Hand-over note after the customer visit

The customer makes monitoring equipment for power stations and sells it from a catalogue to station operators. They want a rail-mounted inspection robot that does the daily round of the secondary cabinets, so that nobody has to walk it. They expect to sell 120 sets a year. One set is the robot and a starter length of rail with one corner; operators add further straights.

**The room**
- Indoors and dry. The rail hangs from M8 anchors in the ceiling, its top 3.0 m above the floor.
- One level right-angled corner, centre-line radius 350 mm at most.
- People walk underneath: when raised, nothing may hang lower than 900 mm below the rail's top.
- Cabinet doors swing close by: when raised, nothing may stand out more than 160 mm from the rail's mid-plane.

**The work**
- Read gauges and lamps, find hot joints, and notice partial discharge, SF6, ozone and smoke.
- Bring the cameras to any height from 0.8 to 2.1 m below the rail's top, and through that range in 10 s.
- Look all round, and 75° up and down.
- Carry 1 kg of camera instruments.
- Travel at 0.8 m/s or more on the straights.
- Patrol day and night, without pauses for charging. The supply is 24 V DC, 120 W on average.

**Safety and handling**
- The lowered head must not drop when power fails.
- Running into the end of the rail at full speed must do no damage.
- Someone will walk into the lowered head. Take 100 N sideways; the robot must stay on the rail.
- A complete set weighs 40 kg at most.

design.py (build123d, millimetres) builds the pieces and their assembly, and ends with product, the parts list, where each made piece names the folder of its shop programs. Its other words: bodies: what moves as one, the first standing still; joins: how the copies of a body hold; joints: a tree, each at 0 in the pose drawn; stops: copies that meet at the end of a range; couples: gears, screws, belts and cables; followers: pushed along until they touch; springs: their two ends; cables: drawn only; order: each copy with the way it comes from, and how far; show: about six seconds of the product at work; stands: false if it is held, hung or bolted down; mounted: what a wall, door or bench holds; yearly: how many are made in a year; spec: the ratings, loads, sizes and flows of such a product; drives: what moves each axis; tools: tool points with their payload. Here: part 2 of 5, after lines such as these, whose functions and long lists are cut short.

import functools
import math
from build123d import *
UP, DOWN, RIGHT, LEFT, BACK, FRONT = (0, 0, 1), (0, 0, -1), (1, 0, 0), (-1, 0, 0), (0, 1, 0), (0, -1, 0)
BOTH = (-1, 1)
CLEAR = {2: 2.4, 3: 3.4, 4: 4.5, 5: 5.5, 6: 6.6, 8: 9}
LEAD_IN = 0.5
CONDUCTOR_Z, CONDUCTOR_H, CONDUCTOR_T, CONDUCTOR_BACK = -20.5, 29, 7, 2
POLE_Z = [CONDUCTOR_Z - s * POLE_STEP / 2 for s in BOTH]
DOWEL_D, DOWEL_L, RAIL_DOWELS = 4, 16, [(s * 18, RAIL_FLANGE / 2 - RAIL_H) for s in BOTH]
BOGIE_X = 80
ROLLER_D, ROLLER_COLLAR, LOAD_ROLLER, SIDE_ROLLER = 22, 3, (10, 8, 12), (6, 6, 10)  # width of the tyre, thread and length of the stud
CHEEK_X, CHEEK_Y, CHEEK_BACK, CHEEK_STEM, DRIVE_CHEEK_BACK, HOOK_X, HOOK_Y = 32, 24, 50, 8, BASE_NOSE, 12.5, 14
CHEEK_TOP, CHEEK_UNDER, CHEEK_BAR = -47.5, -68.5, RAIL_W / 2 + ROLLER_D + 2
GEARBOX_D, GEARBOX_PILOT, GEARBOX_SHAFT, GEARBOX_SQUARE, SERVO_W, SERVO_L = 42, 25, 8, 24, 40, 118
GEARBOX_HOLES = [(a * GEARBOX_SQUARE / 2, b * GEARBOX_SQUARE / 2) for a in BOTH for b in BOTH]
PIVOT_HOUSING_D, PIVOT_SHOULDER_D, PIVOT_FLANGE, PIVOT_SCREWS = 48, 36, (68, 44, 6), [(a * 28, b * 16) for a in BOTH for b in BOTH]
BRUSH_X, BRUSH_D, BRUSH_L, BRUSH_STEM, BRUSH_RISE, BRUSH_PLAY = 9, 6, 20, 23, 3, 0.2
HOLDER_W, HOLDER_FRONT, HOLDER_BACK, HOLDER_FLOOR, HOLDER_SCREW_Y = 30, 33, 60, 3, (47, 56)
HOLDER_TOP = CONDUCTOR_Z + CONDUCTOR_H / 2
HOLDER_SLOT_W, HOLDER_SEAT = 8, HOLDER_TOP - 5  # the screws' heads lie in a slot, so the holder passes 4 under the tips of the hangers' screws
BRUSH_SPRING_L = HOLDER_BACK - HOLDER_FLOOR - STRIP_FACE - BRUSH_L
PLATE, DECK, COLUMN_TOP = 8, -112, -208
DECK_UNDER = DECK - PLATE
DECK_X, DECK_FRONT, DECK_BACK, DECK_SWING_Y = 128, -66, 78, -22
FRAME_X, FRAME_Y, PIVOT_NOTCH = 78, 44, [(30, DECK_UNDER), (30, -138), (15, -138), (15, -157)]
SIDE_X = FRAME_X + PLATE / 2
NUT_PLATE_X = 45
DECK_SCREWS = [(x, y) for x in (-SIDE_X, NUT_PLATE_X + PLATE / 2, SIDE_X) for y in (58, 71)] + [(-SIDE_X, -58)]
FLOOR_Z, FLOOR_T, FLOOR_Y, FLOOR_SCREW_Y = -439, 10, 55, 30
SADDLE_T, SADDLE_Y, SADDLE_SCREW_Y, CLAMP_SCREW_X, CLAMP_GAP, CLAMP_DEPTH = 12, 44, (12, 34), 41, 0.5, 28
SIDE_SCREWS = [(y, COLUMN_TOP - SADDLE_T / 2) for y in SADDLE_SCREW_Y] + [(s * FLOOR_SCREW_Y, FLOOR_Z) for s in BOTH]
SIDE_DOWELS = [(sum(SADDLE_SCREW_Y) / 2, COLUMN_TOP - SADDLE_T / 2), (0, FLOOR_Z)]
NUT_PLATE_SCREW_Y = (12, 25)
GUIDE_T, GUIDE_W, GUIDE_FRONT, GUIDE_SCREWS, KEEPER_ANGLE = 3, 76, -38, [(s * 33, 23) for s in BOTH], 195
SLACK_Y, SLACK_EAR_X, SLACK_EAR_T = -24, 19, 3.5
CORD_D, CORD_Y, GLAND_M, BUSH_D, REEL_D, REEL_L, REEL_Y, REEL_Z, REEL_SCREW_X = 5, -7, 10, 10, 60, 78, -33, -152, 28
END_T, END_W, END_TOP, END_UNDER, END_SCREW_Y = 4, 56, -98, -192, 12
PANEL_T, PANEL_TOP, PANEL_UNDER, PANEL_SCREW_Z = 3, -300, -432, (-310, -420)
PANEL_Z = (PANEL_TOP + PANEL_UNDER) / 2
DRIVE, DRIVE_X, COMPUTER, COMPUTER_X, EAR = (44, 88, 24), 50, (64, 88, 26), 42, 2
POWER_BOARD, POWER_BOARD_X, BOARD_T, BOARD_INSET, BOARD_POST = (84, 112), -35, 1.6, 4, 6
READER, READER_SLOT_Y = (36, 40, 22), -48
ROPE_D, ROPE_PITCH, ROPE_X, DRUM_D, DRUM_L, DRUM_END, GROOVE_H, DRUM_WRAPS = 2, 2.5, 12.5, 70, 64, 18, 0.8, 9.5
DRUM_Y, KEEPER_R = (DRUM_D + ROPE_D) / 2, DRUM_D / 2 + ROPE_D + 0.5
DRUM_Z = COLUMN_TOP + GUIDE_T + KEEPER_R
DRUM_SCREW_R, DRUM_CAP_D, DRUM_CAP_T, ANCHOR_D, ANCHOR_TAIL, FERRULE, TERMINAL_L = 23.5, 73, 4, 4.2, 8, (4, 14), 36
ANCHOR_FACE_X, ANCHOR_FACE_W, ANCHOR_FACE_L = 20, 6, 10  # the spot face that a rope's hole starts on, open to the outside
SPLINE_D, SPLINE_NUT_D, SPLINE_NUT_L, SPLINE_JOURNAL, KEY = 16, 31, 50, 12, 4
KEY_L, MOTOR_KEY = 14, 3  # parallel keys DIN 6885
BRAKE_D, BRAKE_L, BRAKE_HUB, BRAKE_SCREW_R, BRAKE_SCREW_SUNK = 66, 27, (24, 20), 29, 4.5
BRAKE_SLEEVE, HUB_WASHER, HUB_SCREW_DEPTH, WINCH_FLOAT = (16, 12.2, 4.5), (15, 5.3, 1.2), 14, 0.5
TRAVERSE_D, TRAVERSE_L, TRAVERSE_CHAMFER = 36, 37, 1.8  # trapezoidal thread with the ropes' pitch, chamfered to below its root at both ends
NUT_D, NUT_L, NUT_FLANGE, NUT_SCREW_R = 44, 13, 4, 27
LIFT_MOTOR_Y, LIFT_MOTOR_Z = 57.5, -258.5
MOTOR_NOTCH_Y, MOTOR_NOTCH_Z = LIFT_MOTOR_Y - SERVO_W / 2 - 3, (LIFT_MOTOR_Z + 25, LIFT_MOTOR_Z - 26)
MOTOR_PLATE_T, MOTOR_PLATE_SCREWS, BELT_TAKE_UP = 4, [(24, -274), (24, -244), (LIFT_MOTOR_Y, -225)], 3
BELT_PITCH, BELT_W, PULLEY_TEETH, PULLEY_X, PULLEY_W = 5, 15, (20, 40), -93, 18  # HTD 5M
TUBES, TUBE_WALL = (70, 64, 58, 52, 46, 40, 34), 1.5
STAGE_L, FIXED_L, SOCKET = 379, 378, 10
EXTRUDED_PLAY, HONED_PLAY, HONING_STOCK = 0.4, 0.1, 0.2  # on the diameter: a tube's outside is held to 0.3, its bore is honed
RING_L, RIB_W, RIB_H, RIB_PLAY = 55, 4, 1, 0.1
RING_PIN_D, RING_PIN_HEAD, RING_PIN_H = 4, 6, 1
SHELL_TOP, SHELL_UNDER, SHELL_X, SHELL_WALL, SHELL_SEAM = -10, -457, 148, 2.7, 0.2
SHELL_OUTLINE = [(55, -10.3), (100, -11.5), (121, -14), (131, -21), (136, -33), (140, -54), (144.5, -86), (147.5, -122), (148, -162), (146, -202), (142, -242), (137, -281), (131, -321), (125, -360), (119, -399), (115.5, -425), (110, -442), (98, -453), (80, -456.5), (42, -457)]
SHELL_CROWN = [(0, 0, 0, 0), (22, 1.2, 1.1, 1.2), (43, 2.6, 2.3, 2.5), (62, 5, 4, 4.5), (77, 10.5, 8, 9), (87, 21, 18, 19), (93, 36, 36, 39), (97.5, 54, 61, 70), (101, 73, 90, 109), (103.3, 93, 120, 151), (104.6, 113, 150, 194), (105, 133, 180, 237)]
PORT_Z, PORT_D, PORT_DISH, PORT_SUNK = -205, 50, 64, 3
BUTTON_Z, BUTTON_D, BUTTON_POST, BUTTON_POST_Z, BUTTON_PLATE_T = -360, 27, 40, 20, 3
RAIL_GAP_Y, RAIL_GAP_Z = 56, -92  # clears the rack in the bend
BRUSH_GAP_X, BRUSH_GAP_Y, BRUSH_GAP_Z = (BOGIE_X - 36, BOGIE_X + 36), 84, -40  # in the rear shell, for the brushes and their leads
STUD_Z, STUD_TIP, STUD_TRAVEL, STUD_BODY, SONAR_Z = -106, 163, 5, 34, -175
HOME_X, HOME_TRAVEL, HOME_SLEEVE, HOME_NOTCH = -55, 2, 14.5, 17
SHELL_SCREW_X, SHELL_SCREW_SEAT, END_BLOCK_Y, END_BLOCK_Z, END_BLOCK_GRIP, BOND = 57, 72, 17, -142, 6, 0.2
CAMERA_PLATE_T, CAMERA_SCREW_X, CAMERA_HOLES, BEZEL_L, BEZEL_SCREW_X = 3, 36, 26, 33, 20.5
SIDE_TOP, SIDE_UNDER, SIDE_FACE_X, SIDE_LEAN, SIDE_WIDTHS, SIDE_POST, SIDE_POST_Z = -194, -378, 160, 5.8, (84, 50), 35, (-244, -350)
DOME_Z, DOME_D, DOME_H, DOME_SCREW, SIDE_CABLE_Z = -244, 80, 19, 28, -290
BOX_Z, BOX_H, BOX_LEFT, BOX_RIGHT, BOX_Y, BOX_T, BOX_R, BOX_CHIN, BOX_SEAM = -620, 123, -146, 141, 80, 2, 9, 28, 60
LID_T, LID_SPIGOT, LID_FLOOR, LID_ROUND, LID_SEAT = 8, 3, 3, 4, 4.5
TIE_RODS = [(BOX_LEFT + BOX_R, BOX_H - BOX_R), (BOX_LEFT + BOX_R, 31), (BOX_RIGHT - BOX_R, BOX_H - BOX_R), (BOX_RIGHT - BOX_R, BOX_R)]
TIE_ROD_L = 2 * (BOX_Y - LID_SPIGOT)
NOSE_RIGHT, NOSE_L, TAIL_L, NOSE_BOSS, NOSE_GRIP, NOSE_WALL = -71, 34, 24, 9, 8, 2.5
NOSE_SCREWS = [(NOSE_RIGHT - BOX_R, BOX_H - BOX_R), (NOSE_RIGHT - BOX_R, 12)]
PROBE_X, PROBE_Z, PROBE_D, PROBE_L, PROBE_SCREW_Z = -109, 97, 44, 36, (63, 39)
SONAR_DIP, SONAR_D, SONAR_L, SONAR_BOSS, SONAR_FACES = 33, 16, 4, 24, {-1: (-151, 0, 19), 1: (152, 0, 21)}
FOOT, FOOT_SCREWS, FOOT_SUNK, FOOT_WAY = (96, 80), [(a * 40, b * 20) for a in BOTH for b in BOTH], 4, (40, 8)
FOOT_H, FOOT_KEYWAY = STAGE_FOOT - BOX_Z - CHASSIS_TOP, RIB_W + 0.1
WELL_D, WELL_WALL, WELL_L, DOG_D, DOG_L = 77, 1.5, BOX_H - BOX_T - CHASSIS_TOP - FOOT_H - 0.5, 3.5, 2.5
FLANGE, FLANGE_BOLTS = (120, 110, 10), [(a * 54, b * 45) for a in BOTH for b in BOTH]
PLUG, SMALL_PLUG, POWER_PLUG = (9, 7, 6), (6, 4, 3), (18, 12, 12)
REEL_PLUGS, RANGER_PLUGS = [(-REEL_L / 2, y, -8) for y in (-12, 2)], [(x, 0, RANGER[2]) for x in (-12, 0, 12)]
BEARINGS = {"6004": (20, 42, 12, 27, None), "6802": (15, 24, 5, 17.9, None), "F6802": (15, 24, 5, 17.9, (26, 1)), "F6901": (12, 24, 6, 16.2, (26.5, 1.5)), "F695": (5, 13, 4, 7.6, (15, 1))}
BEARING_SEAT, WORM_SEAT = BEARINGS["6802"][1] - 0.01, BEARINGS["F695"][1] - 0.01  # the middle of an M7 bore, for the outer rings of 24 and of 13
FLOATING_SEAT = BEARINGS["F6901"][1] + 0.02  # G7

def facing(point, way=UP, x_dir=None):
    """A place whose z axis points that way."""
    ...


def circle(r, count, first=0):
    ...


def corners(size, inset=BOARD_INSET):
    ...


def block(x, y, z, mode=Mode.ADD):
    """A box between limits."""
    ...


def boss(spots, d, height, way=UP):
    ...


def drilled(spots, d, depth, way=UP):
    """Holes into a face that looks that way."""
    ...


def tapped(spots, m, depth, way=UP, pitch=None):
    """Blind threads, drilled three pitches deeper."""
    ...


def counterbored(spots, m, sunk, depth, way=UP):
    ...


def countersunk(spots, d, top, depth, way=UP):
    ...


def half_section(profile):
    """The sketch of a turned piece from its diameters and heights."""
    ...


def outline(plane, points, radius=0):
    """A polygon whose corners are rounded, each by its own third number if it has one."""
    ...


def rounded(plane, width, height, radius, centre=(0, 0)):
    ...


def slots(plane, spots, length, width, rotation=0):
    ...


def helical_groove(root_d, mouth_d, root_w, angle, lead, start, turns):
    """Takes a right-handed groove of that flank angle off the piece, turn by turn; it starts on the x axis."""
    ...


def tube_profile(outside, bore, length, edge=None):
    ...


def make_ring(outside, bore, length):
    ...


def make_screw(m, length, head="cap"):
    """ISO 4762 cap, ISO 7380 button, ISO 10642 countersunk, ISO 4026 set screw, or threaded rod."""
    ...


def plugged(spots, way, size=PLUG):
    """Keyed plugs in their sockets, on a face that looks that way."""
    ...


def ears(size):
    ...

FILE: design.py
def make_gearmotor(gearbox):
    """Servo motor with brake and encoder behind a planetary gearbox; the mounting face is z = 0."""
    with BuildPart() as motor:
        boss([(0, 0, 0)], GEARBOX_D, gearbox, DOWN)
        boss([(0, 0, 0)], GEARBOX_PILOT - 0.04, 2)
        extrude(rounded(Plane.XY.offset(-gearbox), SERVO_W, SERVO_W, 5), -SERVO_L)
        block((-10, 10), (-SERVO_W / 2 - 12, 0), (-gearbox - SERVO_L + 2, -gearbox - SERVO_L + 30))
        drilled([(x, y, 0) for x, y in GEARBOX_HOLES], 4, 12)
        drilled([(0, 0, 2)], GEARBOX_SHAFT + 0.1, 12)
    return motor.part


def key_seat(place, size):
    """For a key that lies along x, half sunk under z = 0."""
    extrude(slots(Plane(place).offset(-size / 2), [(0, 0)], KEY_L, size), size, mode=Mode.SUBTRACT)


def make_key(size):
    with BuildPart() as key:
        extrude(slots(Plane.XY, [(0, 0)], KEY_L, size), size / 2, both=True)
    return key.part


def make_motor_shaft(d, length, flat, key_at=None, inside=10):
    with BuildPart() as shaft:
        revolve(half_section([(0, -inside), (d - 0.02, -inside), (d - 0.02, length, 0.3), (0, length)]), Axis.Z)
        block((-d, d), (-d, -flat), (4, length), Mode.SUBTRACT)
        if key_at:
            key_seat(key_at, MOTOR_KEY)
    return shaft.part


def make_roller(width, m, _):
    with BuildPart() as tyre:
        revolve(half_section(tube_profile(ROLLER_D, m + 4.1, width, LEAD_IN)), Axis.Z)
    return tyre.part


def make_roller_hub(width, m, stud):
    """The stud that a roller runs on; z = 0 is the face that it is screwed against."""
    top = ROLLER_COLLAR + width
    with BuildPart() as hub:
        revolve(half_section([(0, -stud), (m, -stud, LEAD_IN), (m, 0), (m + 4, 0), (m + 4, top), (0, top)]), Axis.Z)
        with BuildSketch(Plane.XY.offset(top)):
            RegularPolygon(2, 6, major_radius=False)
        extrude(amount=-3, mode=Mode.SUBTRACT)
    return hub.part


def make_brush():
    """Its face is z = 0. A nut on its stem keeps it in its holder, and lets it wear by 3."""
    with BuildPart() as brush:
        revolve(half_section([(0, -BRUSH_L - BRUSH_STEM), (3, -BRUSH_L - BRUSH_STEM), (3, -BRUSH_L), (BRUSH_D, -BRUSH_L), (BRUSH_D, 0, 0.4), (0, 0)]), Axis.Z)
    return brush.part


BRUSH_SPOTS = [(-s * BRUSH_X, z) for s in BOTH for z in POLE_Z]


def make_brush_holder():
    """Stands on the idle bogie's rear cheek, between the side rollers. In the bend the brushes only slide 0.7 along their bores."""
    half = [(CHEEK_STEM, CHEEK_TOP, 1), (CHEEK_STEM, HOLDER_TOP - CONDUCTOR_H, 3), (HOLDER_W / 2, HOLDER_TOP - CONDUCTOR_H), (HOLDER_W / 2, HOLDER_TOP)]
    length, mouths = HOLDER_BACK - HOLDER_FRONT, [(x, HOLDER_FRONT, z) for x, z in BRUSH_SPOTS]
    with BuildPart() as holder:
        extrude(outline(Plane.XZ.offset(-HOLDER_FRONT), [(s * x, z, *r) for s in BOTH for x, z, *r in half[::s]], 2), length, dir=BACK)
        countersunk(mouths, BRUSH_D + BRUSH_PLAY, BRUSH_D + BRUSH_PLAY + 2 * LEAD_IN, length - HOLDER_FLOOR, FRONT)
        drilled(mouths, CLEAR[3], length, FRONT)
        block((-HOLDER_SLOT_W / 2, HOLDER_SLOT_W / 2), (HOLDER_FRONT, HOLDER_BACK), (HOLDER_SEAT, HOLDER_TOP), Mode.SUBTRACT)
        drilled([(0, y, HOLDER_SEAT) for y in HOLDER_SCREW_Y], CLEAR[4], HOLDER_SEAT - CHEEK_TOP)
    return holder.part


BRUSH_SPRING = {"wire": 0.5, "outer": 5.5, "active_coils": 9, "free_length": 19}


def make_brush_spring():
    return make_ring(BRUSH_SPRING["outer"], BRUSH_SPRING["outer"] - 2 * BRUSH_SPRING["wire"], BRUSH_SPRING_L)


def make_plug(d, length):
    with BuildPart() as plug:
        revolve(half_section([(0, 0), (d, 0), (d, length, 0.4), (0, length)]), Axis.Z)
    return plug.part


# ---------------------------------------------------------------- frame

def make_top_plate():
    x, swing = DECK_X, BOGIE_X - 37
    shape = [(x, 50), (x - 24, DECK_BACK), (24 - x, DECK_BACK), (-x, 50), (-x, -40), (24 - x, DECK_FRONT), (swing, DECK_FRONT), (swing, DECK_SWING_Y), (x, DECK_SWING_Y)]
    with BuildPart() as plate:
        extrude(outline(Plane.XY.offset(DECK_UNDER), shape, 6), PLATE)
        drilled([(s * BOGIE_X, 0, DECK) for s in BOTH], PIVOT_HOUSING_D + 0.3, PLATE)
        block((BOGIE_X - 17, BOGIE_X + 17), (DECK_SWING_Y, 0), (DECK_UNDER, DECK), Mode.SUBTRACT)
        drilled([(s * BOGIE_X + u, v, DECK) for s in BOTH for u, v in PIVOT_SCREWS], 5, PLATE)
        drilled([(u, v, DECK) for u, v in DECK_SCREWS], CLEAR[5], PLATE)
        drilled([(u, v, DECK) for u, v in ears(READER)], 3, PLATE)
        drilled([(s * REEL_SCREW_X, REEL_Y, DECK) for s in BOTH], CLEAR[4], PLATE)
        extrude(slots(Plane.XY.offset(DECK_UNDER), [(0, READER_SLOT_Y)], 60, 12), PLATE, mode=Mode.SUBTRACT)
        extrude(rounded(Plane.XY.offset(DECK_UNDER), 90, 24, 8, (-12, 52)), PLATE, mode=Mode.SUBTRACT)
        for s in BOTH:
            tapped([(s * x, a * END_SCREW_Y, DECK - PLATE / 2) for a in BOTH], 4, 10, (s, 0, 0))
        tapped([(s * CAMERA_SCREW_X, DECK_FRONT, DECK - PLATE / 2) for s in BOTH], 4, 10, FRONT)
    return plate.part


def side_plate(side, shape):
    """What both side plates share; their outer faces look to that side."""
    face, way = side * (FRAME_X + PLATE), (side, 0, 0)
    extrude(outline(Plane.YZ.offset(side * SIDE_X), shape, 4), PLATE / 2, both=True)
    drilled([(face, DRUM_Y, DRUM_Z)], BEARING_SEAT if side > 0 else FLOATING_SEAT, PLATE, way)
    drilled([(face, y, z) for y, z in SIDE_SCREWS], CLEAR[5], PLATE, way)
    drilled([(face, y, z) for y, z in SIDE_DOWELS], DOWEL_D, PLATE, way)
    tapped([(x, y, DECK_UNDER) for x, y in DECK_SCREWS if x == side * SIDE_X], 5, 14)
    for s in BOTH:
        tapped([(side * SIDE_X, s * FRAME_Y, z) for z in PANEL_SCREW_Z], 4, 9, (0, s, 0))
    extrude(rounded(Plane.YZ.offset(side * SIDE_X), 52, 52, 10, (0, -392)), PLATE / 2, both=True, mode=Mode.SUBTRACT)
    extrude(rounded(Plane.YZ.offset(side * SIDE_X), 52, 36, 10, (0, -318)), PLATE / 2, both=True, mode=Mode.SUBTRACT)


SIDE_HEAD = [*PIVOT_NOTCH[::-1], (DECK_BACK, DECK_UNDER)]
SIDE_LEG = [*[(MOTOR_NOTCH_Y, z) for z in MOTOR_NOTCH_Z], (FRAME_Y, PANEL_TOP + 2), (FRAME_Y, FLOOR_Z - FLOOR_T / 2), (-FRAME_Y, FLOOR_Z - FLOOR_T / 2)]


def make_left_plate():
    middle = Plane.YZ.offset(-SIDE_X)
    with BuildPart() as plate:
        side_plate(-1, [*SIDE_HEAD, (DECK_BACK, MOTOR_NOTCH_Z[0]), *SIDE_LEG, (-FRAME_Y, -190), (DECK_FRONT, -150), (DECK_FRONT, DECK_UNDER), *[(-y, z) for y, z in PIVOT_NOTCH]])
        drilled([(-FRAME_X, y, z) for y, z in MOTOR_PLATE_SCREWS], 5, PLATE, RIGHT)
        extrude(rounded(middle, 42, 52, 10, (-8, -258)), PLATE / 2, both=True, mode=Mode.SUBTRACT)
        extrude(rounded(middle, 36, 30, 10, (-12, -183)), PLATE / 2, both=True, mode=Mode.SUBTRACT)
    return plate.part


def make_motor_plate():
    """Slides on the left plate to tension the belt, and comes out at the back with the lift motor."""
    face = Plane.YZ.offset(-FRAME_X - PLATE)
    with BuildPart() as plate:
        extrude(outline(face, [(15, -236), (48, -215), (68, -215), (79, -232), (79, -284), (15, -284)], 4), -MOTOR_PLATE_T)
        drilled([(-FRAME_X - PLATE, LIFT_MOTOR_Y, LIFT_MOTOR_Z)], GEARBOX_PILOT, MOTOR_PLATE_T, RIGHT)
        drilled([(-FRAME_X - PLATE, LIFT_MOTOR_Y + a, LIFT_MOTOR_Z + b) for a, b in GEARBOX_HOLES], CLEAR[4], MOTOR_PLATE_T, RIGHT)
        extrude(slots(face, MOTOR_PLATE_SCREWS, CLEAR[5] + 2 * BELT_TAKE_UP, CLEAR[5], 90), -MOTOR_PLATE_T, mode=Mode.SUBTRACT)
    return plate.part


BRAKE_SCREWS = circle(BRAKE_SCREW_R, 3, 30)


def make_right_plate():
    with BuildPart() as plate:
        side_plate(1, [*SIDE_HEAD, (DECK_BACK, -215), (60, MOTOR_NOTCH_Z[0]), *SIDE_LEG, (-FRAME_Y, PANEL_TOP + 6), (-18, -280), (-18, PIVOT_NOTCH[-1][1])])
        drilled([(FRAME_X + PLATE, 0, z) for z in SIDE_POST_Z], 4, PLATE, RIGHT)
        drilled([(FRAME_X + PLATE, DRUM_Y - a, DRUM_Z - b) for a, b in BRAKE_SCREWS], 4, PLATE, RIGHT)
    return plate.part


def make_nut_plate():
    with BuildPart() as plate:
        extrude(outline(Plane.YZ.offset(NUT_PLATE_X), [(-2, COLUMN_TOP), (60, COLUMN_TOP), (DECK_BACK, -185), (DECK_BACK, DECK_UNDER), (26, DECK_UNDER), (26, -133), (14, -133), (-2, -146)], 4), PLATE)
        drilled([(NUT_PLATE_X, DRUM_Y, DRUM_Z)], NUT_D + 0.3, PLATE, LEFT)
        drilled([(NUT_PLATE_X, DRUM_Y + a, DRUM_Z + b) for a, b in circle(NUT_SCREW_R, 4)], 4, PLATE, LEFT)
        tapped([(x, y, DECK_UNDER) for x, y in DECK_SCREWS if 0 < x < FRAME_X], 5, 14)
        tapped([(NUT_PLATE_X + PLATE / 2, y, COLUMN_TOP) for y in NUT_PLATE_SCREW_Y], 4, 10, DOWN)
    return plate.part


def make_floor_plate():
    top = FLOOR_Z + FLOOR_T / 2
    with BuildPart() as plate:
        extrude(rounded(Plane.XY.offset(top), 2 * FRAME_X, 2 * FLOOR_Y, 6), -FLOOR_T)
        countersunk([(0, 0, top - FLOOR_T)], TUBES[0] + EXTRUDED_PLAY, TUBES[0] + 2, FLOOR_T, DOWN)
        drilled([(HOME_X, 0, top)], 12, FLOOR_T)
        extrude(rounded(Plane.XY.offset(top), 20, 40, 8, (54, 0)), -FLOOR_T, mode=Mode.SUBTRACT)
        for s in BOTH:
            tapped([(s * FRAME_X, a * FLOOR_SCREW_Y, FLOOR_Z) for a in BOTH], 5, 14, (s, 0, 0))
            drilled([(s * FRAME_X, *SIDE_DOWELS[1])], DOWEL_D, DOWEL_L / 2 + 1, (s, 0, 0))
            tapped([(a * SHELL_SCREW_X, s * FLOOR_Y, FLOOR_Z) for a in BOTH], 4, 10, (0, s, 0))
    return plate.part


def make_column_saddle():
    middle = COLUMN_TOP - SADDLE_T / 2
    with BuildPart() as saddle:
        extrude(rounded(Plane.XY.offset(COLUMN_TOP), 2 * FRAME_X, SADDLE_Y - CLAMP_GAP, 2, (0, (SADDLE_Y + CLAMP_GAP) / 2)), -SADDLE_T)
        drilled([(0, 0, COLUMN_TOP)], TUBES[0], SADDLE_T)
        for s in BOTH:
            tapped([(s * FRAME_X, y, middle) for y in SADDLE_SCREW_Y], 5, 14, (s, 0, 0))
            drilled([(s * FRAME_X, *SIDE_DOWELS[0])], DOWEL_D, DOWEL_L / 2 + 1, (s, 0, 0))
        tapped([(s * CLAMP_SCREW_X, CLAMP_GAP, middle) for s in BOTH], 5, 14, FRONT)
        drilled([(x, y, COLUMN_TOP) for x, y in GUIDE_SCREWS], CLEAR[4], SADDLE_T)
        drilled([(NUT_PLATE_X + PLATE / 2, y, COLUMN_TOP) for y in NUT_PLATE_SCREW_Y], CLEAR[4], SADDLE_T)
    return saddle.part


def make_column_clamp():
    ear = CLAMP_SCREW_X + 6
    with BuildPart() as clamp:
        with BuildSketch(Plane.XY.offset(COLUMN_TOP)):
            Circle(TUBES[0] / 2 + 6)
            Rectangle(2 * ear, 2 * CLAMP_DEPTH)
            fillet(vertices().filter_by(lambda v: v.Y < -20), 4)
            Circle(TUBES[0] / 2, mode=Mode.SUBTRACT)
            with Locations((0, -CLAMP_GAP)):
                Rectangle(3 * ear, 3 * ear, align=(Align.CENTER, Align.MIN), mode=Mode.SUBTRACT)
        extrude(amount=-SADDLE_T)
        drilled([(s * CLAMP_SCREW_X, -CLAMP_GAP, COLUMN_TOP - SADDLE_T / 2) for s in BOTH], CLEAR[5], 30, BACK)
    return clamp.part


GUIDE_HOLES = [([(s * ROPE_X, 0) for s in BOTH], 6), ([(0, CORD_Y)], BUSH_D)]


def make_rope_guide():
    """Covers the column, and is rolled on round the drum as a keeper: over the crests of the groove it leaves less room than a rope is thick."""
    top = COLUMN_TOP + GUIDE_T
    with BuildPart() as guide:
        block((-GUIDE_W / 2, GUIDE_W / 2), (GUIDE_FRONT, DRUM_Y), (COLUMN_TOP, top))
        with BuildSketch(Plane.XZ.offset(-DRUM_Y)):
            with Locations((0, COLUMN_TOP + GUIDE_T / 2)):
                Rectangle(GUIDE_W, GUIDE_T)
        revolve(axis=Axis((0, DRUM_Y, DRUM_Z), RIGHT), revolution_arc=KEEPER_ANGLE)
        for spots, d in [*GUIDE_HOLES, (GUIDE_SCREWS, 4), ([(s * SLACK_EAR_X, SLACK_Y) for s in BOTH], 3)]:
            drilled([(x, y, top) for x, y in spots], d, GUIDE_T)
    return guide.part


def make_cable_bush():
    """The column's cable runs through it. Its slit closes as it is pushed in; z = 0 is the face that it lies on."""
    body, barb = BUSH_D - 0.1, -GUIDE_T - 0.1
    with BuildPart() as bush:
        revolve(half_section([(8, 1.5, 0.6), (12, 1.5), (12, 0), (body, 0), (body, barb), (BUSH_D + 0.7, barb), (BUSH_D - 0.6, barb - 2.4), (8, barb - 2.4, 0.4)]), Axis.Z)
        block((0, BUSH_D), (-1.25, 1.25), (barb - 3, 2), Mode.SUBTRACT)
    return bush.part


def make_slack_switch():
    """A sprung roller lever rests on each rope, and opens the circuit when its rope gives."""
    reach = -SLACK_Y - ROPE_D / 2 - 3.5
    with BuildPart() as switch:
        extrude(rounded(Plane.XY, 29, 14, 1), 13)
        extrude(slots(Plane.XY, [(0, 0)], 2 * SLACK_EAR_X + 8, 8), SLACK_EAR_T)
        drilled([(s * SLACK_EAR_X, 0, SLACK_EAR_T) for s in BOTH], CLEAR[3], SLACK_EAR_T)
        for s in BOTH:
            block((s * ROPE_X - 1.5, s * ROPE_X + 1.5), (0, reach), (6, 10))
            boss([(s * ROPE_X - 2.5, reach, 8)], 7, 5, RIGHT)
        plugged([(0, -7, 8)], FRONT, SMALL_PLUG)
    return switch.part


def make_cable_reel():
    """Its spring keeps the column's cable taut, and its slip ring takes all nine cores to two plugs; the origin is on its axis."""
    foot, mouth = DECK_UNDER - REEL_Z, CORD_Y - REEL_Y
    with BuildPart() as reel:
        boss([(-REEL_L / 2, 0, 0)], REEL_D, REEL_L, RIGHT)
        block((-REEL_L / 2, REEL_L / 2), (-8, 8), (0, foot))
        block((-7, 7), (mouth - 8, mouth + 3.8), (-26, 0))
        drilled([(s * REEL_SCREW_X, 0, foot) for s in BOTH], 4, 10)
        plugged(REEL_PLUGS, LEFT)
    return reel.part


def make_end_plate():
    face = DECK_X + END_T
    with BuildPart() as plate:
        extrude(rounded(Plane.YZ.offset(DECK_X), END_W, END_TOP - END_UNDER, 8, (0, (END_TOP + END_UNDER) / 2)), END_T)
        drilled([(face, s * END_SCREW_Y, DECK - PLATE / 2) for s in BOTH], CLEAR[4], END_T, RIGHT)
        drilled([(face, s * END_BLOCK_Y, END_BLOCK_Z) for s in BOTH], 4, END_T, RIGHT)
        drilled([(face, 0, STUD_Z)], 10, END_T, RIGHT)
        drilled([(face, 0, SONAR_Z)], 18, END_T, RIGHT)
    return plate.part


def panel():
    """A panel in its own plane, seen from outside the frame."""
    extrude(rounded(Plane.XY, 2 * (FRAME_X + PLATE) + 4, PANEL_TOP - PANEL_UNDER, 5), PANEL_T)
    drilled([(s * SIDE_X, z - PANEL_Z, PANEL_T) for s in BOTH for z in PANEL_SCREW_Z], CLEAR[4], PANEL_T)


def make_front_panel():
    with BuildPart() as plate:
        panel()
        drilled([(s * DRIVE_X, y, PANEL_T) for s in BOTH for _, y in ears(DRIVE)], 3, PANEL_T)
        drilled([(0, BUTTON_Z - PANEL_Z + s * BUTTON_POST_Z, PANEL_T) for s in BOTH], 4, PANEL_T)
    return plate.part


def make_rear_panel():
    with BuildPart() as plate:
        panel()
        drilled([(-COMPUTER_X, y, PANEL_T) for _, y in ears(COMPUTER)] + [(x - POWER_BOARD_X, y, PANEL_T) for x, y in corners(POWER_BOARD)], 3, PANEL_T)
    return plate.part


def make_button_plate():
    t = BUTTON_PLATE_T
    with BuildPart() as plate:
        extrude(rounded(Plane.XY, 36, 2 * BUTTON_POST_Z + 12, 6), t)
        drilled([(0, 0, t)], 22.3, t)  # 22 mm panel hole
        drilled([(0, s * BUTTON_POST_Z, t) for s in BOTH], CLEAR[4], t)
    return plate.part


def make_camera_plate():
    t, top, wing = CAMERA_PLATE_T, DECK - PORT_Z, CAMERA_SCREW_X
    with BuildPart() as plate:
        extrude(outline(Plane.XY, [(wing + 7, top + 2), (-wing - 7, top + 2), (-wing - 7, top - 12), (-27, top - 36), (-27, -26), (27, -26), (27, top - 36), (wing + 7, top - 12)], 5), t)
        drilled([(s * wing, top - PLATE / 2, t) for s in BOTH], CLEAR[4], t)
        drilled([(0, 0, t)], 22, t)
        drilled([(s * BEZEL_SCREW_X, 0, t) for s in BOTH], CLEAR[3], t)
        drilled([(x, y, t) for x, y in corners((CAMERA_HOLES,) * 2, 0)], 2, t)
    return plate.part


PORT_BEZEL = [(30, 0), (PORT_D - 1, 0), (PORT_D - 1, BEZEL_L, 1.5), (36.1, BEZEL_L, 1), (36.1, BEZEL_L - 4), (30, BEZEL_L - 4)]


def make_port_bezel():
    with BuildPart() as bezel:
        revolve(half_section(PORT_BEZEL), Axis.Z)
        tapped([(s * BEZEL_SCREW_X, 0, 0) for s in BOTH], 3, 8, DOWN)
    return bezel.part


def make_front_camera():
    with BuildPart() as camera:
        extrude(rounded(Plane.XY, 32, 32, 3), -16)
        boss([(0, 0, 0)], 20, BEZEL_L - 4)
        plugged([(0, -16, -9)], FRONT)
        drilled([(x, y, 0) for x, y in corners((CAMERA_HOLES,) * 2, 0)], CLEAR[2], 16)
        drilled([(x, y, -16) for x, y in corners((CAMERA_HOLES,) * 2, 0)], 4.6, 12.5, DOWN)
    return camera.part


def make_button():
    with BuildPart() as button:
        revolve(half_section([(0, -30), (19, -30), (19, -14), (22, -14), (22, 0), (BUTTON_D, 0), (BUTTON_D, 12.5, 1.5), (18, 12.5), (18, 11.5), (16, 11.5), (16, 13.5, 0.6), (0, 13.5)]), Axis.Z)
    return button.part


STUD_MOUTH = STUD_TIP - STUD_TRAVEL - DECK_X - END_T


def make_end_switch():
    """M10x1 body; z = 0 is the outer face of the end plate."""
    with BuildPart() as switch:
        boss([(0, 0, STUD_MOUTH)], 10, STUD_BODY, DOWN)
        drilled([(0, 0, STUD_MOUTH)], 7.1, 12)
    return switch.part


def make_end_plunger():
    with BuildPart() as plunger:
        revolve(half_section([(0, STUD_MOUTH - 6), (7, STUD_MOUTH - 6), (7, STUD_MOUTH + STUD_TRAVEL, 1.5), (0, STUD_MOUTH + STUD_TRAVEL)]), Axis.Z)
    return plunger.part


def make_rail_sonar():
    with BuildPart() as sonar:
        revolve(half_section([(0, -18), (18, -18), (18, 17, 0.8), (0, 17)]), Axis.Z)
    return sonar.part


def make_home_switch():
    """M12x1 body; z = 0 is where its roller stands when it is pressed."""
    with BuildPart() as switch:
        boss([(0, 0, 20)], 12, 58)
        drilled([(0, 0, 20)], 8.1, 10, DOWN)
    return switch.part


def make_home_plunger():
    with BuildPart() as plunger:
        boss([(0, 0, 8)], 8, 21)
        boss([(0, -2, 5.5)], 11, 4, BACK)
    return plunger.part


def make_gland():
    with BuildPart() as gland:
        revolve(half_section([(CORD_D + 0.2, -4), (GLAND_M, -4), (GLAND_M, 0), (GLAND_M + 4, 0), (GLAND_M + 4, 14, 2), (CORD_D + 0.2, 14)]), Axis.Z)
    return gland.part


# ---------------------------------------------------------------- winch

DRUM_GROOVE = {"root_d": DRUM_D, "root_w": 1.25, "angle": 60, "lead": ROPE_PITCH}
DRUM_GROOVE_START = DRUM_L - DRUM_END + ROPE_X - 24 * ROPE_PITCH
DRUM = [(SPLINE_NUT_D, 0, LEAD_IN), (DRUM_D + 2 * GROOVE_H, 0, 0.9), (DRUM_D + 2 * GROOVE_H, DRUM_L, 0.9), (SPLINE_NUT_D, DRUM_L, LEAD_IN)]
DRUM_SCREWS = circle(DRUM_SCREW_R, 4)
ANCHOR_TURN = 45
ANCHOR_R = DRUM_Y * math.cos(math.radians(ANCHOR_TURN))

ANCHORS = [Rot(0, 0, ANCHOR_TURN) * facing((0, ANCHOR_R, DRUM_L - DRUM_END + s * ROPE_X - DRUM_WRAPS * ROPE_PITCH), BACK, LEFT) for s in BOTH]


def make_drum():
    """The ropes leave it on its x axis. Each ends in a swaged ferrule in a hole along a chord, under a set screw, and keeps 2.4 turns on the drum."""
    with BuildPart() as drum:
        revolve(half_section(DRUM), Axis.Z)
        helical_groove(mouth_d=DRUM_D + 2 * GROOVE_H + 0.2, start=DRUM_GROOVE_START, turns=28, **DRUM_GROOVE)
        block((0, SPLINE_NUT_D / 2 + KEY / 2), (-KEY / 2, KEY / 2), (0, DRUM_L), Mode.SUBTRACT)
        tapped([(x, y, 0) for x, y in DRUM_SCREWS], 4, 10, DOWN)
        tapped([(x, y, DRUM_L) for x, y in DRUM_SCREWS], 4, 10)
        for place in ANCHORS:
            spot_face = Plane(place * facing((ANCHOR_FACE_X, 0, 0), RIGHT, UP))
            extrude(slots(spot_face, [(ANCHOR_FACE_L / 2, 0)], ANCHOR_FACE_L + ANCHOR_FACE_W, ANCHOR_FACE_W), DRUM_D / 2, mode=Mode.SUBTRACT)
        with Locations(*ANCHORS):
            drilled([(ANCHOR_FACE_X, 0, 0)], ANCHOR_D, ANCHOR_FACE_X + ANCHOR_TAIL + 1, RIGHT)
            tapped([(0, 0, 12)], 4, 12.5)
    return drum.part


DRUM_SPIGOT = (DRUM_L - SPLINE_NUT_L) / 2
DRUM_CAP = [(18, -DRUM_SPIGOT), (SPLINE_NUT_D - 0.05, -DRUM_SPIGOT, LEAD_IN), (SPLINE_NUT_D - 0.05, 0), (DRUM_CAP_D, 0, LEAD_IN), (DRUM_CAP_D, DRUM_CAP_T, LEAD_IN), (18, DRUM_CAP_T)]


def make_drum_cap():
    with BuildPart() as cap:
        revolve(half_section(DRUM_CAP), Axis.Z)
        countersunk([(x, y, DRUM_CAP_T) for x, y in DRUM_SCREWS], CLEAR[4], 8.96, DRUM_CAP_T)
    return cap.part


TRAVERSE_GROOVE = {"root_d": TRAVERSE_D - 3, "root_w": 0.9, "angle": 30, "lead": ROPE_PITCH}
TRAVERSE_SCREW = [(22, -DRUM_SPIGOT), (SPLINE_NUT_D - 0.05, -DRUM_SPIGOT, LEAD_IN), (SPLINE_NUT_D - 0.05, 0), (60, 0), (60, DRUM_CAP_T, LEAD_IN), (32, DRUM_CAP_T), (32, DRUM_CAP_T + 6), (TRAVERSE_D, DRUM_CAP_T + 6, TRAVERSE_CHAMFER), (TRAVERSE_D, TRAVERSE_L, TRAVERSE_CHAMFER), (22, TRAVERSE_L)]
TRAVERSE_START = DRUM_CAP_T + 3


def make_traverse_screw():
    with BuildPart() as screw:
        revolve(half_section(TRAVERSE_SCREW), Axis.Z)
        helical_groove(mouth_d=TRAVERSE_D + 0.4, start=TRAVERSE_START, turns=13, **TRAVERSE_GROOVE)
        countersunk([(x, y, DRUM_CAP_T) for x, y in DRUM_SCREWS], CLEAR[4], 8.96, DRUM_CAP_T)
    return screw.part


NUT_FACE = NUT_PLATE_X + PLATE
NUT_GROOVE = {"root_d": TRAVERSE_D + 0.5, "root_w": 0.9, "angle": 30, "lead": ROPE_PITCH}
NUT_START = (DRUM_END + TRAVERSE_START + ROPE_PITCH / 2 - NUT_FACE) % ROPE_PITCH - 5 * ROPE_PITCH
TRAVERSE_NUT = [(TRAVERSE_D - 2.5, NUT_FLANGE - NUT_L, 2), (NUT_D, NUT_FLANGE - NUT_L, LEAD_IN), (NUT_D, 0), (64, 0), (64, NUT_FLANGE, LEAD_IN), (TRAVERSE_D - 2.5, NUT_FLANGE, 2)]


def make_traverse_nut():
    """It has play in its plate, and finds its place on the screw before it is tightened."""
    with BuildPart() as nut:
        revolve(half_section(TRAVERSE_NUT), Axis.Z)
        helical_groove(mouth_d=TRAVERSE_D - 2.9, start=NUT_START, turns=8, **NUT_GROOVE)
        drilled([(x, y, NUT_FLANGE) for x, y in circle(NUT_SCREW_R, 4)], CLEAR[4], NUT_FLANGE)
    return nut.part


WINCH_SHOULDER = FRAME_X - BEARINGS["F6901"][4][1]
WINCH_BEARING_X = WINCH_SHOULDER + BEARINGS["F6901"][2]
BRAKE_HUB_X = WINCH_BEARING_X + BRAKE_SLEEVE[2]
HUB_END = BRAKE_HUB_X + BRAKE_HUB[1]
SHAFT_END = HUB_END - 0.5
WINCH_KEYS = [facing((0.5 - SPLINE_JOURNAL / 2, 0, z), LEFT, UP) for z in (PULLEY_X - PULLEY_W / 2, BRAKE_HUB_X + BRAKE_HUB[1] / 2)]
MOTOR_KEY_AT = facing((0, GEARBOX_SHAFT / 2 - 0.3, -PULLEY_X - FRAME_X - PLATE + PULLEY_W / 2), BACK, UP)


def make_spline_shaft():
    """The screw in its right end clamps the brake's hub, the sleeve and the right bearing against its shoulder. That bearing locates it; the left one floats in its plate."""
    shoulder, left, slip = WINCH_SHOULDER, PULLEY_X - PULLEY_W, SPLINE_JOURNAL - 0.02
    with BuildPart() as shaft:
        revolve(half_section([(0, left), (SPLINE_JOURNAL, left, LEAD_IN), (SPLINE_JOURNAL, WINCH_FLOAT - shoulder), (SPLINE_D, WINCH_FLOAT - shoulder), (SPLINE_D, shoulder), (slip, shoulder), (slip, SHAFT_END, LEAD_IN), (0, SHAFT_END)]), Axis.Z)
        tapped([(0, 0, SHAFT_END)], 5, HUB_SCREW_DEPTH)
        drilled([(x, y, shoulder) for x, y in circle(SPLINE_D / 2, 4, 45)], 3.1, 2 * shoulder)
        block((SPLINE_JOURNAL / 2 - 1, SPLINE_D), (-8, 8), (left, PULLEY_X), Mode.SUBTRACT)
        for place in WINCH_KEYS:
            key_seat(place, KEY)
    return shaft.part


def keyway(bore, key, length):
    """On the -x side of a hub."""
    block((-(bore + key) / 2 + 0.1, 0), (-key / 2, key / 2), (0, length), Mode.SUBTRACT)


def make_brake():
    """Closed without power, it holds the drum's own shaft; its encoder tells the lift drive if the drum runs away from the motor.
    Its spigot centres it, and shuts the bearing in. The sleeve under its hub is ground to give an air gap of 0.25."""
    spigot, bore, depth = BEARING_SEAT - 0.03, BRAKE_HUB[0] + 0.2, FRAME_X + PLATE - WINCH_BEARING_X
    with BuildPart() as brake:
        revolve(half_section([(20, -depth), (spigot, -depth, LEAD_IN), (spigot, 0), (BRAKE_D, 0), (BRAKE_D, BRAKE_L, 1), (bore, BRAKE_L), (bore, 0.5), (20, 0.5)]), Axis.Z)
        counterbored([(x, y, BRAKE_L) for x, y in BRAKE_SCREWS], 4, BRAKE_SCREW_SUNK, BRAKE_L)
        plugged([(0, BRAKE_D / 2 - 1, BRAKE_L / 2)], BACK)
    return brake.part


def make_brake_hub():
    with BuildPart() as hub:
        revolve(half_section(tube_profile(BRAKE_HUB[0], SPLINE_JOURNAL, BRAKE_HUB[1], LEAD_IN)), Axis.Z)
        keyway(SPLINE_JOURNAL, KEY, BRAKE_HUB[1])
    return hub.part


def make_spline_nut():
    """With its rows of balls and its sunk key."""
    with BuildPart() as nut:
        revolve(half_section(tube_profile(SPLINE_NUT_D - 0.04, SPLINE_D + 0.1, SPLINE_NUT_L, LEAD_IN)), Axis.Z)
        boss([(x, y, 0) for x, y in circle(SPLINE_D / 2, 4, 45)], 3, SPLINE_NUT_L)
        block((12, SPLINE_NUT_D / 2 + KEY / 2 - 0.3), (0.03 - KEY / 2, KEY / 2 - 0.03), (15, 35))
    return nut.part


def pulley_r(teeth):
    return teeth * BELT_PITCH / 2 / math.pi - 0.57


def make_pulley(teeth, bore, key, flanged):
    r, rim = pulley_r(teeth), (PULLEY_W - BELT_W - 1) / 2
    with BuildPart() as pulley:
        with BuildSketch():
            Circle(r)
            with PolarLocations(r - 0.5, teeth):
                Circle(1.6, mode=Mode.SUBTRACT)
        extrude(amount=PULLEY_W)
        if flanged:
            boss([(0, 0, 0), (0, 0, PULLEY_W - rim)], 2 * r + 5, rim)
        drilled([(0, 0, PULLEY_W)], bore, PULLEY_W)
        keyway(bore, key, PULLEY_W)
        drilled([(r, 0, PULLEY_W / 2)], 5, r, RIGHT)
    return pulley.part


def make_belt():
    small, large = map(pulley_r, PULLEY_TEETH)
    span = math.dist((DRUM_Y, DRUM_Z), (LIFT_MOTOR_Y, LIFT_MOTOR_Z))
    lean = math.asin((large - small) / span)
    with BuildPart() as belt:
        with BuildSketch():
            for grow, mode in ((1.7, Mode.ADD), (0.02, Mode.SUBTRACT)):
                touch = lambda x, r, s: (x + (r + grow) * math.sin(lean), s * (r + grow) * math.cos(lean))
                with BuildLine():
                    ThreePointArc(touch(0, large, 1), (-large - grow, 0), touch(0, large, -1))
                    ThreePointArc(touch(span, small, -1), (span + small + grow, 0), touch(span, small, 1))
                    for s in BOTH:
                        Line(touch(0, large, s), touch(span, small, s))
                make_face(mode=mode)
        extrude(amount=BELT_W / 2, both=True)
    return belt.part


# ---------------------------------------------------------------- column

def tube_length(k):
    return FIXED_L if k == 0 else STAGE_L + SOCKET * (k == len(TUBES) - 1)


def tube_section(k, stock=0, key_stock=0):
    """Each moving tube has two keys, which hold its heading whatever the play of its round face; stock is left in the bore for honing, and on the keys for milling."""
    with BuildSketch() as section:
        Circle(TUBES[k] / 2)
        if k:
            Rectangle(RIB_W + 2 * key_stock, TUBES[k] + 2 * RIB_H)
        Circle(TUBES[k] / 2 - TUBE_WALL - stock, mode=Mode.SUBTRACT)
    return section.sketch


def key_root(k):
    return math.sqrt(TUBES[k] ** 2 - RIB_W ** 2) / 2


def make_tube(k):
    """Hanging from z = 0, with holes for the pins of its rings. Where the innermost stands in the foot, its front key makes way for the set screw."""
    d, length = TUBES[k], tube_length(k)
    with BuildPart() as tube:
        extrude(tube_section(k), -length)
        for z in [-RING_L / 2] * (k > 0) + [RING_L / 2 - length] * (k < len(TUBES) - 1):
            for s in BOTH:
                drilled([(s * d / 2, 0, z)], RING_PIN_D, 3, (s, 0, 0))
        if k == len(TUBES) - 1:
            block((-RIB_W, RIB_W), (-d, -key_root(k)), (-length, SOCKET + 1 - length), Mode.SUBTRACT)
            drilled([(0, -d / 2, SOCKET / 2 - length)], DOG_D + 0.2, 4, FRONT)
    return tube.part


def ring_profile(k):
    bore, outside = TUBES[k] + EXTRUDED_PLAY, TUBES[k - 1] - 2 * TUBE_WALL - HONED_PLAY
    return [(bore, 0, 0.3), (outside, 0, 0.3), (outside, RING_L, 0.3), (bore, RING_L, 0.3)]


def make_guide_ring(k):
    """Half of a ring round tube k. One pair floats on its pins at the tube's top, and runs in the honed bore of the next larger tube.
    The other is pinned and bonded in that tube's mouth, round a gauge; the keys run in its two gaps."""
    with BuildPart() as ring:
        revolve(half_section(ring_profile(k)), Axis.Z)
        block((-TUBES[0], (RIB_W + RIB_PLAY) / 2), (-TUBES[0], TUBES[0]), (0, RING_L), Mode.SUBTRACT)
        drilled([(TUBES[k - 1] / 2 - TUBE_WALL, 0, RING_L / 2)], RING_PIN_HEAD, 4, RIGHT)
    return ring.part


RING_PIN = [(0, -1.4), (RING_PIN_D + 0.06, -1.4, 0.3), (RING_PIN_D + 0.06, 0), (RING_PIN_HEAD, 0), (RING_PIN_HEAD, RING_PIN_H), (0, RING_PIN_H)]


def make_ring_pin():
    """Its shank sits in a tube and its head in a ring, where the neighbouring tube shuts it in."""
    with BuildPart() as pin:
        revolve(half_section(RING_PIN), Axis.Z)
    return pin.part


def make_tube_70():
    return make_tube(0)


def make_tube_64():
    return make_tube(1)


def make_tube_58():
    return make_tube(2)


def make_tube_52():
    return make_tube(3)


def make_tube_46():
    return make_tube(4)


def make_tube_40():
    return make_tube(5)


def make_tube_34():
    return make_tube(6)


def make_ring_64():
    return make_guide_ring(1)


def make_ring_58():
    return make_guide_ring(2)


def make_ring_52():
    return make_guide_ring(3)


def make_ring_46():
    return make_guide_ring(4)


def make_ring_40():
    return make_guide_ring(5)


def make_ring_34():
    return make_guide_ring(6)


def make_column_foot():
    d = TUBES[-1]
    with BuildPart() as foot:
        extrude(rounded(Plane.XY, *FOOT, 6), FOOT_H)
        countersunk([(0, 0, FOOT_H)], d + EXTRUDED_PLAY, d + EXTRUDED_PLAY + 2 * LEAD_IN, SOCKET)
        extrude(slots(Plane.XY.offset(FOOT_H), [(0, d / 2)], 9, FOOT_KEYWAY, 90), -SOCKET, mode=Mode.SUBTRACT)
        block((-FOOT_WAY[0] / 2, FOOT_WAY[0] / 2), (-FOOT[1], FOOT[1]), (0, FOOT_WAY[1]), Mode.SUBTRACT)
        drilled([(s * ROPE_X, 0, FOOT_H) for s in BOTH], CLEAR[4], FOOT_H)
        drilled([(0, CORD_Y, FOOT_H)], GLAND_M, FOOT_H)
        counterbored([(x, y, FOOT_H) for x, y in FOOT_SCREWS], 5, FOOT_SUNK, FOOT_H)
        drilled([(0, -FOOT[1] / 2, FOOT_H - SOCKET / 2)], 5, FOOT[1] / 2 - 15, FRONT)
    return foot.part


def make_rope_sleeve():
    """Swaged on before the rope is threaded down the column; the nut on its stud sets the two ropes to one length."""
    with BuildPart() as sleeve:
        revolve(half_section([(0, 0), (4, 0, LEAD_IN), (4, TERMINAL_L), (ROPE_D, TERMINAL_L), (ROPE_D, TERMINAL_L - 14), (0, TERMINAL_L - 14)]), Axis.Z)
    return sleeve.part


def make_column_well():
    """Walls the inside of the box off from the hole that the column comes in by."""
    return make_ring(WELL_D, WELL_D - 2 * WELL_WALL, WELL_L)


def make_dog_screw():
    """ISO 4028 M5x20; z = 0 is the shoulder of its point."""
    with BuildPart() as screw:
        add(Pos(0, 0, 20 - DOG_L) * make_screw(5, 20 - DOG_L, "set"))
        boss([(0, 0, 0)], DOG_D, DOG_L, DOWN)
    return screw.part


# ---------------------------------------------------------------- shells

def through(rows, count):
    """Rows at even steps on a smooth curve through the given ones."""
    rows = [[2 * u - v for u, v in zip(*rows[:2])], *rows, [2 * v - u for u, v in zip(*rows[-2:])]]
    out = []
    for i in range(count):
        k, t = divmod(i * (len(rows) - 3 - 1e-9) / (count - 1), 1)
        out.append([b + t * (c - a + t * (2 * a - 5 * b + 4 * c - d + t * (3 * (b - c) + d - a))) / 2 for a, b, c, d in zip(*rows[int(k):int(k) + 4])])
    return out


@functools.cache
def shell_body(inset=0.0, past=0.0):
    """The front half of the body, that far inside the skin, and reaching that far past the seam. It closes in round the port."""
    right = [(0, SHELL_TOP), *SHELL_OUTLINE, (0, SHELL_UNDER)]
    ring = right + [(-x, z) for x, z in right[-2:0:-1]]
    run = [0]
    for a, b in zip(ring, ring[1:] + ring[:1]):
        run.append(run[-1] + math.dist(a, b) ** 0.8)
    rows, wires = through(SHELL_CROWN, 3 * len(SHELL_CROWN) - 2), []
    for k, (depth, side, top, under) in enumerate(rows):
        before, after = rows[max(k - 1, 0)], rows[min(k + 1, len(rows) - 1)]
        slope = math.atan2(after[1] - before[1], after[0] - before[0])
        inward = inset * math.cos(slope)
        y = inset * math.sin(slope) * (k > 0) - depth + (past - SHELL_SEAM) * max(1 - depth / 40, 0) ** 2
        half, high, low = SHELL_X - side - inward, SHELL_TOP - top - inward, SHELL_UNDER + under + inward
        points = []
        for x, z in ring:
            u, v = x / SHELL_X, (2 * z - SHELL_TOP - SHELL_UNDER) / (SHELL_TOP - SHELL_UNDER)
            pull = 1 + (side / SHELL_CROWN[-1][1]) ** 2 * (1 / math.hypot(u, v) - 1) / 2
            points.append((u * pull * half, y, (high + low + v * pull * (high - low)) / 2))
        wires.append(Wire([Edge.make_spline(points, periodic=True, parameters=run)]))
    return Solid.make_loft(wires)


def shell_notches(side):
    """Half-round openings on the seam of one end, as (height, diameter); the side housing's lie on side 1."""
    return [(STUD_Z, 12), (SONAR_Z, 20)] + ([(z, 14) for z in (*SIDE_POST_Z, SIDE_CABLE_Z)] if side > 0 else [])


def shell_form(hand, inset=0.0, past=0.0):
    """The front shell has a shallow dish drawn in round the port."""
    if hand < 0:
        return shell_body(inset, past)
    slope = 2 * PORT_SUNK / (PORT_DISH - PORT_D)
    floor = SHELL_CROWN[-1][0] - PORT_SUNK - inset * math.hypot(1, slope)
    with BuildPart(mode=Mode.PRIVATE) as form:
        add(shell_body(inset, past))
        with Locations(facing((0, -floor, PORT_Z), FRONT)):
            Cone(PORT_D / 2 - 1, PORT_DISH / 2 + 8, slope * (9 + (PORT_DISH - PORT_D) / 2), align=(Align.CENTER, Align.CENTER, Align.MIN), mode=Mode.SUBTRACT)
    return form.part


def shell(hand):
    """Hand 1 is the front shell; the rear one is its mate, turned half round."""
    add(shell_form(hand))
    add(shell_form(hand, SHELL_WALL, 1), mode=Mode.SUBTRACT)
    block((-200, 200), (-RAIL_GAP_Y, 5), (RAIL_GAP_Z, 5), Mode.SUBTRACT)
    for s in BOTH:
        for z, d in shell_notches(s * hand):
            drilled([(s * 160, 0, z)], d, 60, (s, 0, 0))
        drilled([(s * 160, -END_BLOCK_Y, END_BLOCK_Z)], 9, 30, (s, 0, 0))
    drilled([(0, 0, SHELL_UNDER - 2)], TUBES[0] + 4, 12, DOWN)
    drilled([(hand * HOME_X, 0, SHELL_UNDER - 2)], HOME_NOTCH, 12, DOWN)
    drilled([(s * SHELL_SCREW_X, -110, FLOOR_Z) for s in BOTH], 9, 45, FRONT)


def make_front_shell():
    with BuildPart() as cover:
        shell(1)
        drilled([(0, -110, PORT_Z)], PORT_D, 30, FRONT)
        drilled([(0, -110, BUTTON_Z)], BUTTON_D + 1, 30, FRONT)
    return cover.part


def make_rear_shell():
    with BuildPart() as cover:
        shell(-1)
        extrude(rounded(Plane.XY, BRUSH_GAP_X[1] - BRUSH_GAP_X[0], BRUSH_GAP_Y, 8, (BOGIE_X, -BRUSH_GAP_Y / 2)), BRUSH_GAP_Z, mode=Mode.SUBTRACT)
    return cover.part


def make_foot_block():
    with BuildPart() as lug:
        block((-SHELL_SCREW_X - 11, SHELL_SCREW_X + 11), (-100, -FLOOR_Y), (FLOOR_Z - 7, FLOOR_Z + 14))
        add(shell_body(SHELL_WALL + BOND, 1), mode=Mode.INTERSECT)
        block((11 - SHELL_SCREW_X, SHELL_SCREW_X - 11), (-100, -FLOOR_Y - 6), (FLOOR_Z - 8, FLOOR_Z + 15), Mode.SUBTRACT)
        extrude(slots(Plane.XZ.offset(SHELL_SCREW_SEAT), [(s * SHELL_SCREW_X, FLOOR_Z - 5) for s in BOTH], 18, 8, 90), 30, mode=Mode.SUBTRACT)
        drilled([(s * SHELL_SCREW_X, -SHELL_SCREW_SEAT, FLOOR_Z) for s in BOTH], CLEAR[4], 20, FRONT)
    return lug.part


def make_end_block(side):
    face = DECK_X + END_T
    with BuildPart() as lug:
        block((side * face, side * 160), (-END_BLOCK_Y - 12, -END_BLOCK_Y + 12), (END_BLOCK_Z - 14, END_BLOCK_Z + 14))
        add(shell_body(SHELL_WALL + BOND, 1), mode=Mode.INTERSECT)
        counterbored([(side * 160, -END_BLOCK_Y, END_BLOCK_Z)], 4, 160 - face - END_BLOCK_GRIP, 30, (side, 0, 0))
    return lug.part


def make_left_block():
    return make_end_block(-1)


def make_right_block():
    return make_end_block(1)


SIDE_FACE = Plane((SIDE_FACE_X, 0, DOME_Z), x_dir=BACK, z_dir=(math.cos(math.radians(SIDE_LEAN)), 0, -math.sin(math.radians(SIDE_LEAN))))
SIDE_SEAT = FRAME_X + PLATE + SIDE_POST


def side_outline(inset, depth):
    wide, narrow, top, under = SIDE_WIDTHS[0] / 2 - inset, SIDE_WIDTHS[1] / 2 - inset, SIDE_TOP - DOME_Z - inset, SIDE_UNDER - DOME_Z + inset
    return outline(SIDE_FACE.offset(-depth), [(wide, top, 14 - inset), (-wide, top, 14 - inset), (-wide, -30, 40), (-narrow, -75, 40), (-narrow, under, 6 - inset), (narrow, under, 6 - inset), (narrow, -75, 40), (wide, -30, 40)])


def make_side_housing():
    """Carries the smoke detector and hides the antenna."""
    with BuildPart() as housing:
        extrude(side_outline(0, 0), -30)
        fillet(faces().sort_by(Axis(SIDE_FACE.origin, SIDE_FACE.z_dir))[-1].edges(), 2)
        extrude(side_outline(3, 3), -30, mode=Mode.SUBTRACT)
        with Locations(SIDE_FACE.offset(-3)):
            boss([(s * DOME_SCREW, 0, 0) for s in BOTH], 9, 8, DOWN)
        add(shell_body(-1.3, 6), mode=Mode.SUBTRACT)
        add(mirror(shell_body(-1.3, 6), Plane.XZ, mode=Mode.PRIVATE), mode=Mode.SUBTRACT)
        for z in SIDE_POST_Z:
            face = SIDE_FACE_X + (z - DOME_Z) * math.tan(math.radians(SIDE_LEAN))
            boss([(SIDE_SEAT, 0, z)], 12, face - SIDE_SEAT - 1.5, RIGHT)
            counterbored([(170, 0, z)], 4, 170 - SIDE_SEAT - 8, 60, RIGHT)
        with Locations(SIDE_FACE):
            drilled([(s * DOME_SCREW, 0, 0) for s in BOTH], 4, 7)
            drilled([(0, -20, 0)], 10, 4)
    return housing.part


def make_smoke_detector():
    r = DOME_D / 2
    with BuildPart() as dome:
        with BuildSketch(Plane.XZ):
            with BuildLine():
                Polyline((r - 22, DOME_H), (0, DOME_H), (0, 0), (r, 0), (r, 3))
                ThreePointArc((r, 3), (r - 7, DOME_H - 5), (r - 22, DOME_H))
            make_face()
        revolve(axis=Axis.Z)
        with PolarLocations(r - 2, 10, 18):
            with Locations((0, 0, 7)):
                Box(16, 15, 4, mode=Mode.SUBTRACT)
            with Locations((-6, 0, 14)):
                Box(18, 11, 4, mode=Mode.SUBTRACT)
        counterbored([(s * DOME_SCREW, 0, DOME_H) for s in BOTH], 3, DOME_H - 3, DOME_H)
    return dome.part


def make_antenna():
    with BuildPart() as antenna:
        extrude(rounded(Plane.XY, 22, 40, 2), -1.2)
    return antenna.part


# ---------------------------------------------------------------- sensor box

def box_outline(y, inset=0, right=BOX_RIGHT):
    r = BOX_R - inset
    shape = [(BOX_LEFT + inset, inset, BOX_CHIN - inset), (right - inset, inset, r), (right - inset, BOX_H - inset, r), (BOX_LEFT + inset, BOX_H - inset, r)]
    return outline(Plane.XZ.offset(-y), shape)


def box_sleeve(keep):
    extrude(box_outline(0), BOX_Y, both=True)
    extrude(box_outline(0, BOX_T), BOX_Y, both=True, mode=Mode.SUBTRACT)
    split(bisect_by=Plane.XY.offset(BOX_SEAM), keep=keep)


DIP = math.radians(SONAR_DIP)
SONAR_WAYS = {s: (s * math.cos(DIP), 0, -math.sin(DIP)) for s in BOTH}
SONAR_HOLE_Z, SONAR_HOLE_DIP = 28, math.radians(10)


def make_box_hood():
    with BuildPart() as hood:
        box_sleeve(Keep.TOP)
        drilled([(0, 0, BOX_H)], TUBES[0] + 4, BOX_T)
    return hood.part


def make_box_tray():
    with BuildPart() as tray:
        box_sleeve(Keep.BOTTOM)
        drilled([(x, y, BOX_T) for x, y in FLANGE_BOLTS], CLEAR[6], BOX_T)
        drilled([(0, 0, BOX_T)], 36, BOX_T)
        drilled([(BOX_RIGHT, 0, SONAR_HOLE_Z)], 8, BOX_T, RIGHT)
        way = Vector(-math.cos(SONAR_HOLE_DIP), 0, -math.sin(SONAR_HOLE_DIP))
        drilled([Vector(BOX_LEFT + BOX_CHIN, 0, BOX_CHIN) + way * BOX_CHIN], 8, 2 * BOX_T, tuple(way))
    return tray.part


def make_lid(side):
    """The lid on that side of the box, with its spigot at y = 0."""
    out, way = side * (LID_SPIGOT + LID_T), (0, side, 0)
    with BuildPart() as lid:
        extrude(box_outline(side * LID_SPIGOT), LID_T, dir=way)
        fillet(faces().sort_by(Axis((0, 0, 0), way))[-1].edges(), LID_ROUND)
        extrude(box_outline(0, BOX_T + 0.4), LID_SPIGOT, dir=way)
        extrude(rounded(Plane.XZ, BOX_RIGHT - NOSE_RIGHT - 18, BOX_H - 16, 12, ((BOX_RIGHT + NOSE_RIGHT - 18) / 2, BOX_H / 2)), LID_SPIGOT + LID_T - LID_FLOOR, dir=way, mode=Mode.SUBTRACT)
        extrude(rounded(Plane.XZ, 42, 80, 12, (PROBE_X, 66)), abs(out), dir=way, mode=Mode.SUBTRACT)
        drilled([(x, out, z) for x, z in TIE_RODS[:2]], CLEAR[4], abs(out), way)
        counterbored([(x, out, z) for x, z in TIE_RODS[2:]], 4, LID_SEAT, abs(out), way)
        drilled([(x, out, z) for x, z in NOSE_SCREWS], 4, abs(out), way)
    return lid.part


def make_front_lid():
    return make_lid(-1)


def make_rear_lid():
    return make_lid(1)


TIE_ROD = tube_profile(8, 0, TIE_ROD_L, LEAD_IN)


def make_tie_rod():
    with BuildPart() as rod:
        revolve(half_section(TIE_ROD), Axis.Z)
        tapped([(0, 0, 0)], 4, 14, DOWN)
        tapped([(0, 0, TIE_ROD_L)], 4, 14)
    return rod.part


def probe_cover(side, length, blend=0):
    """A hollow cover on the left of a lid, from y = 0 outward, with four sunk screws. A cove of that radius blends it into the lid."""
    way, screws = (0, side, 0), TIE_RODS[:2] + NOSE_SCREWS
    extrude(box_outline(0, 0, NOSE_RIGHT), length, dir=way)
    fillet(faces().sort_by(Axis((0, 0, 0), way))[-1].edges(), 3)
    if blend:
        with BuildSketch(Plane.XY.offset(LID_ROUND)) as cove:
            with Locations((NOSE_RIGHT + 0.4 * blend - BOX_R / 2, side * blend / 2)):
                Rectangle(0.8 * blend + BOX_R, blend)
            with Locations((NOSE_RIGHT + blend, side * (blend + 0.6))):
                Circle(blend, mode=Mode.SUBTRACT)
        extrude(cove.sketch, BOX_H - 2 * LID_ROUND, dir=UP)
    extrude(box_outline(0, NOSE_WALL, NOSE_RIGHT), length - NOSE_WALL, dir=way, mode=Mode.SUBTRACT)
    boss([(x, 0, z) for x, z in screws], 13.6, length - NOSE_WALL, way)
    counterbored([(x, side * length, z) for x, z in screws], 4, length - NOSE_GRIP, length, way)
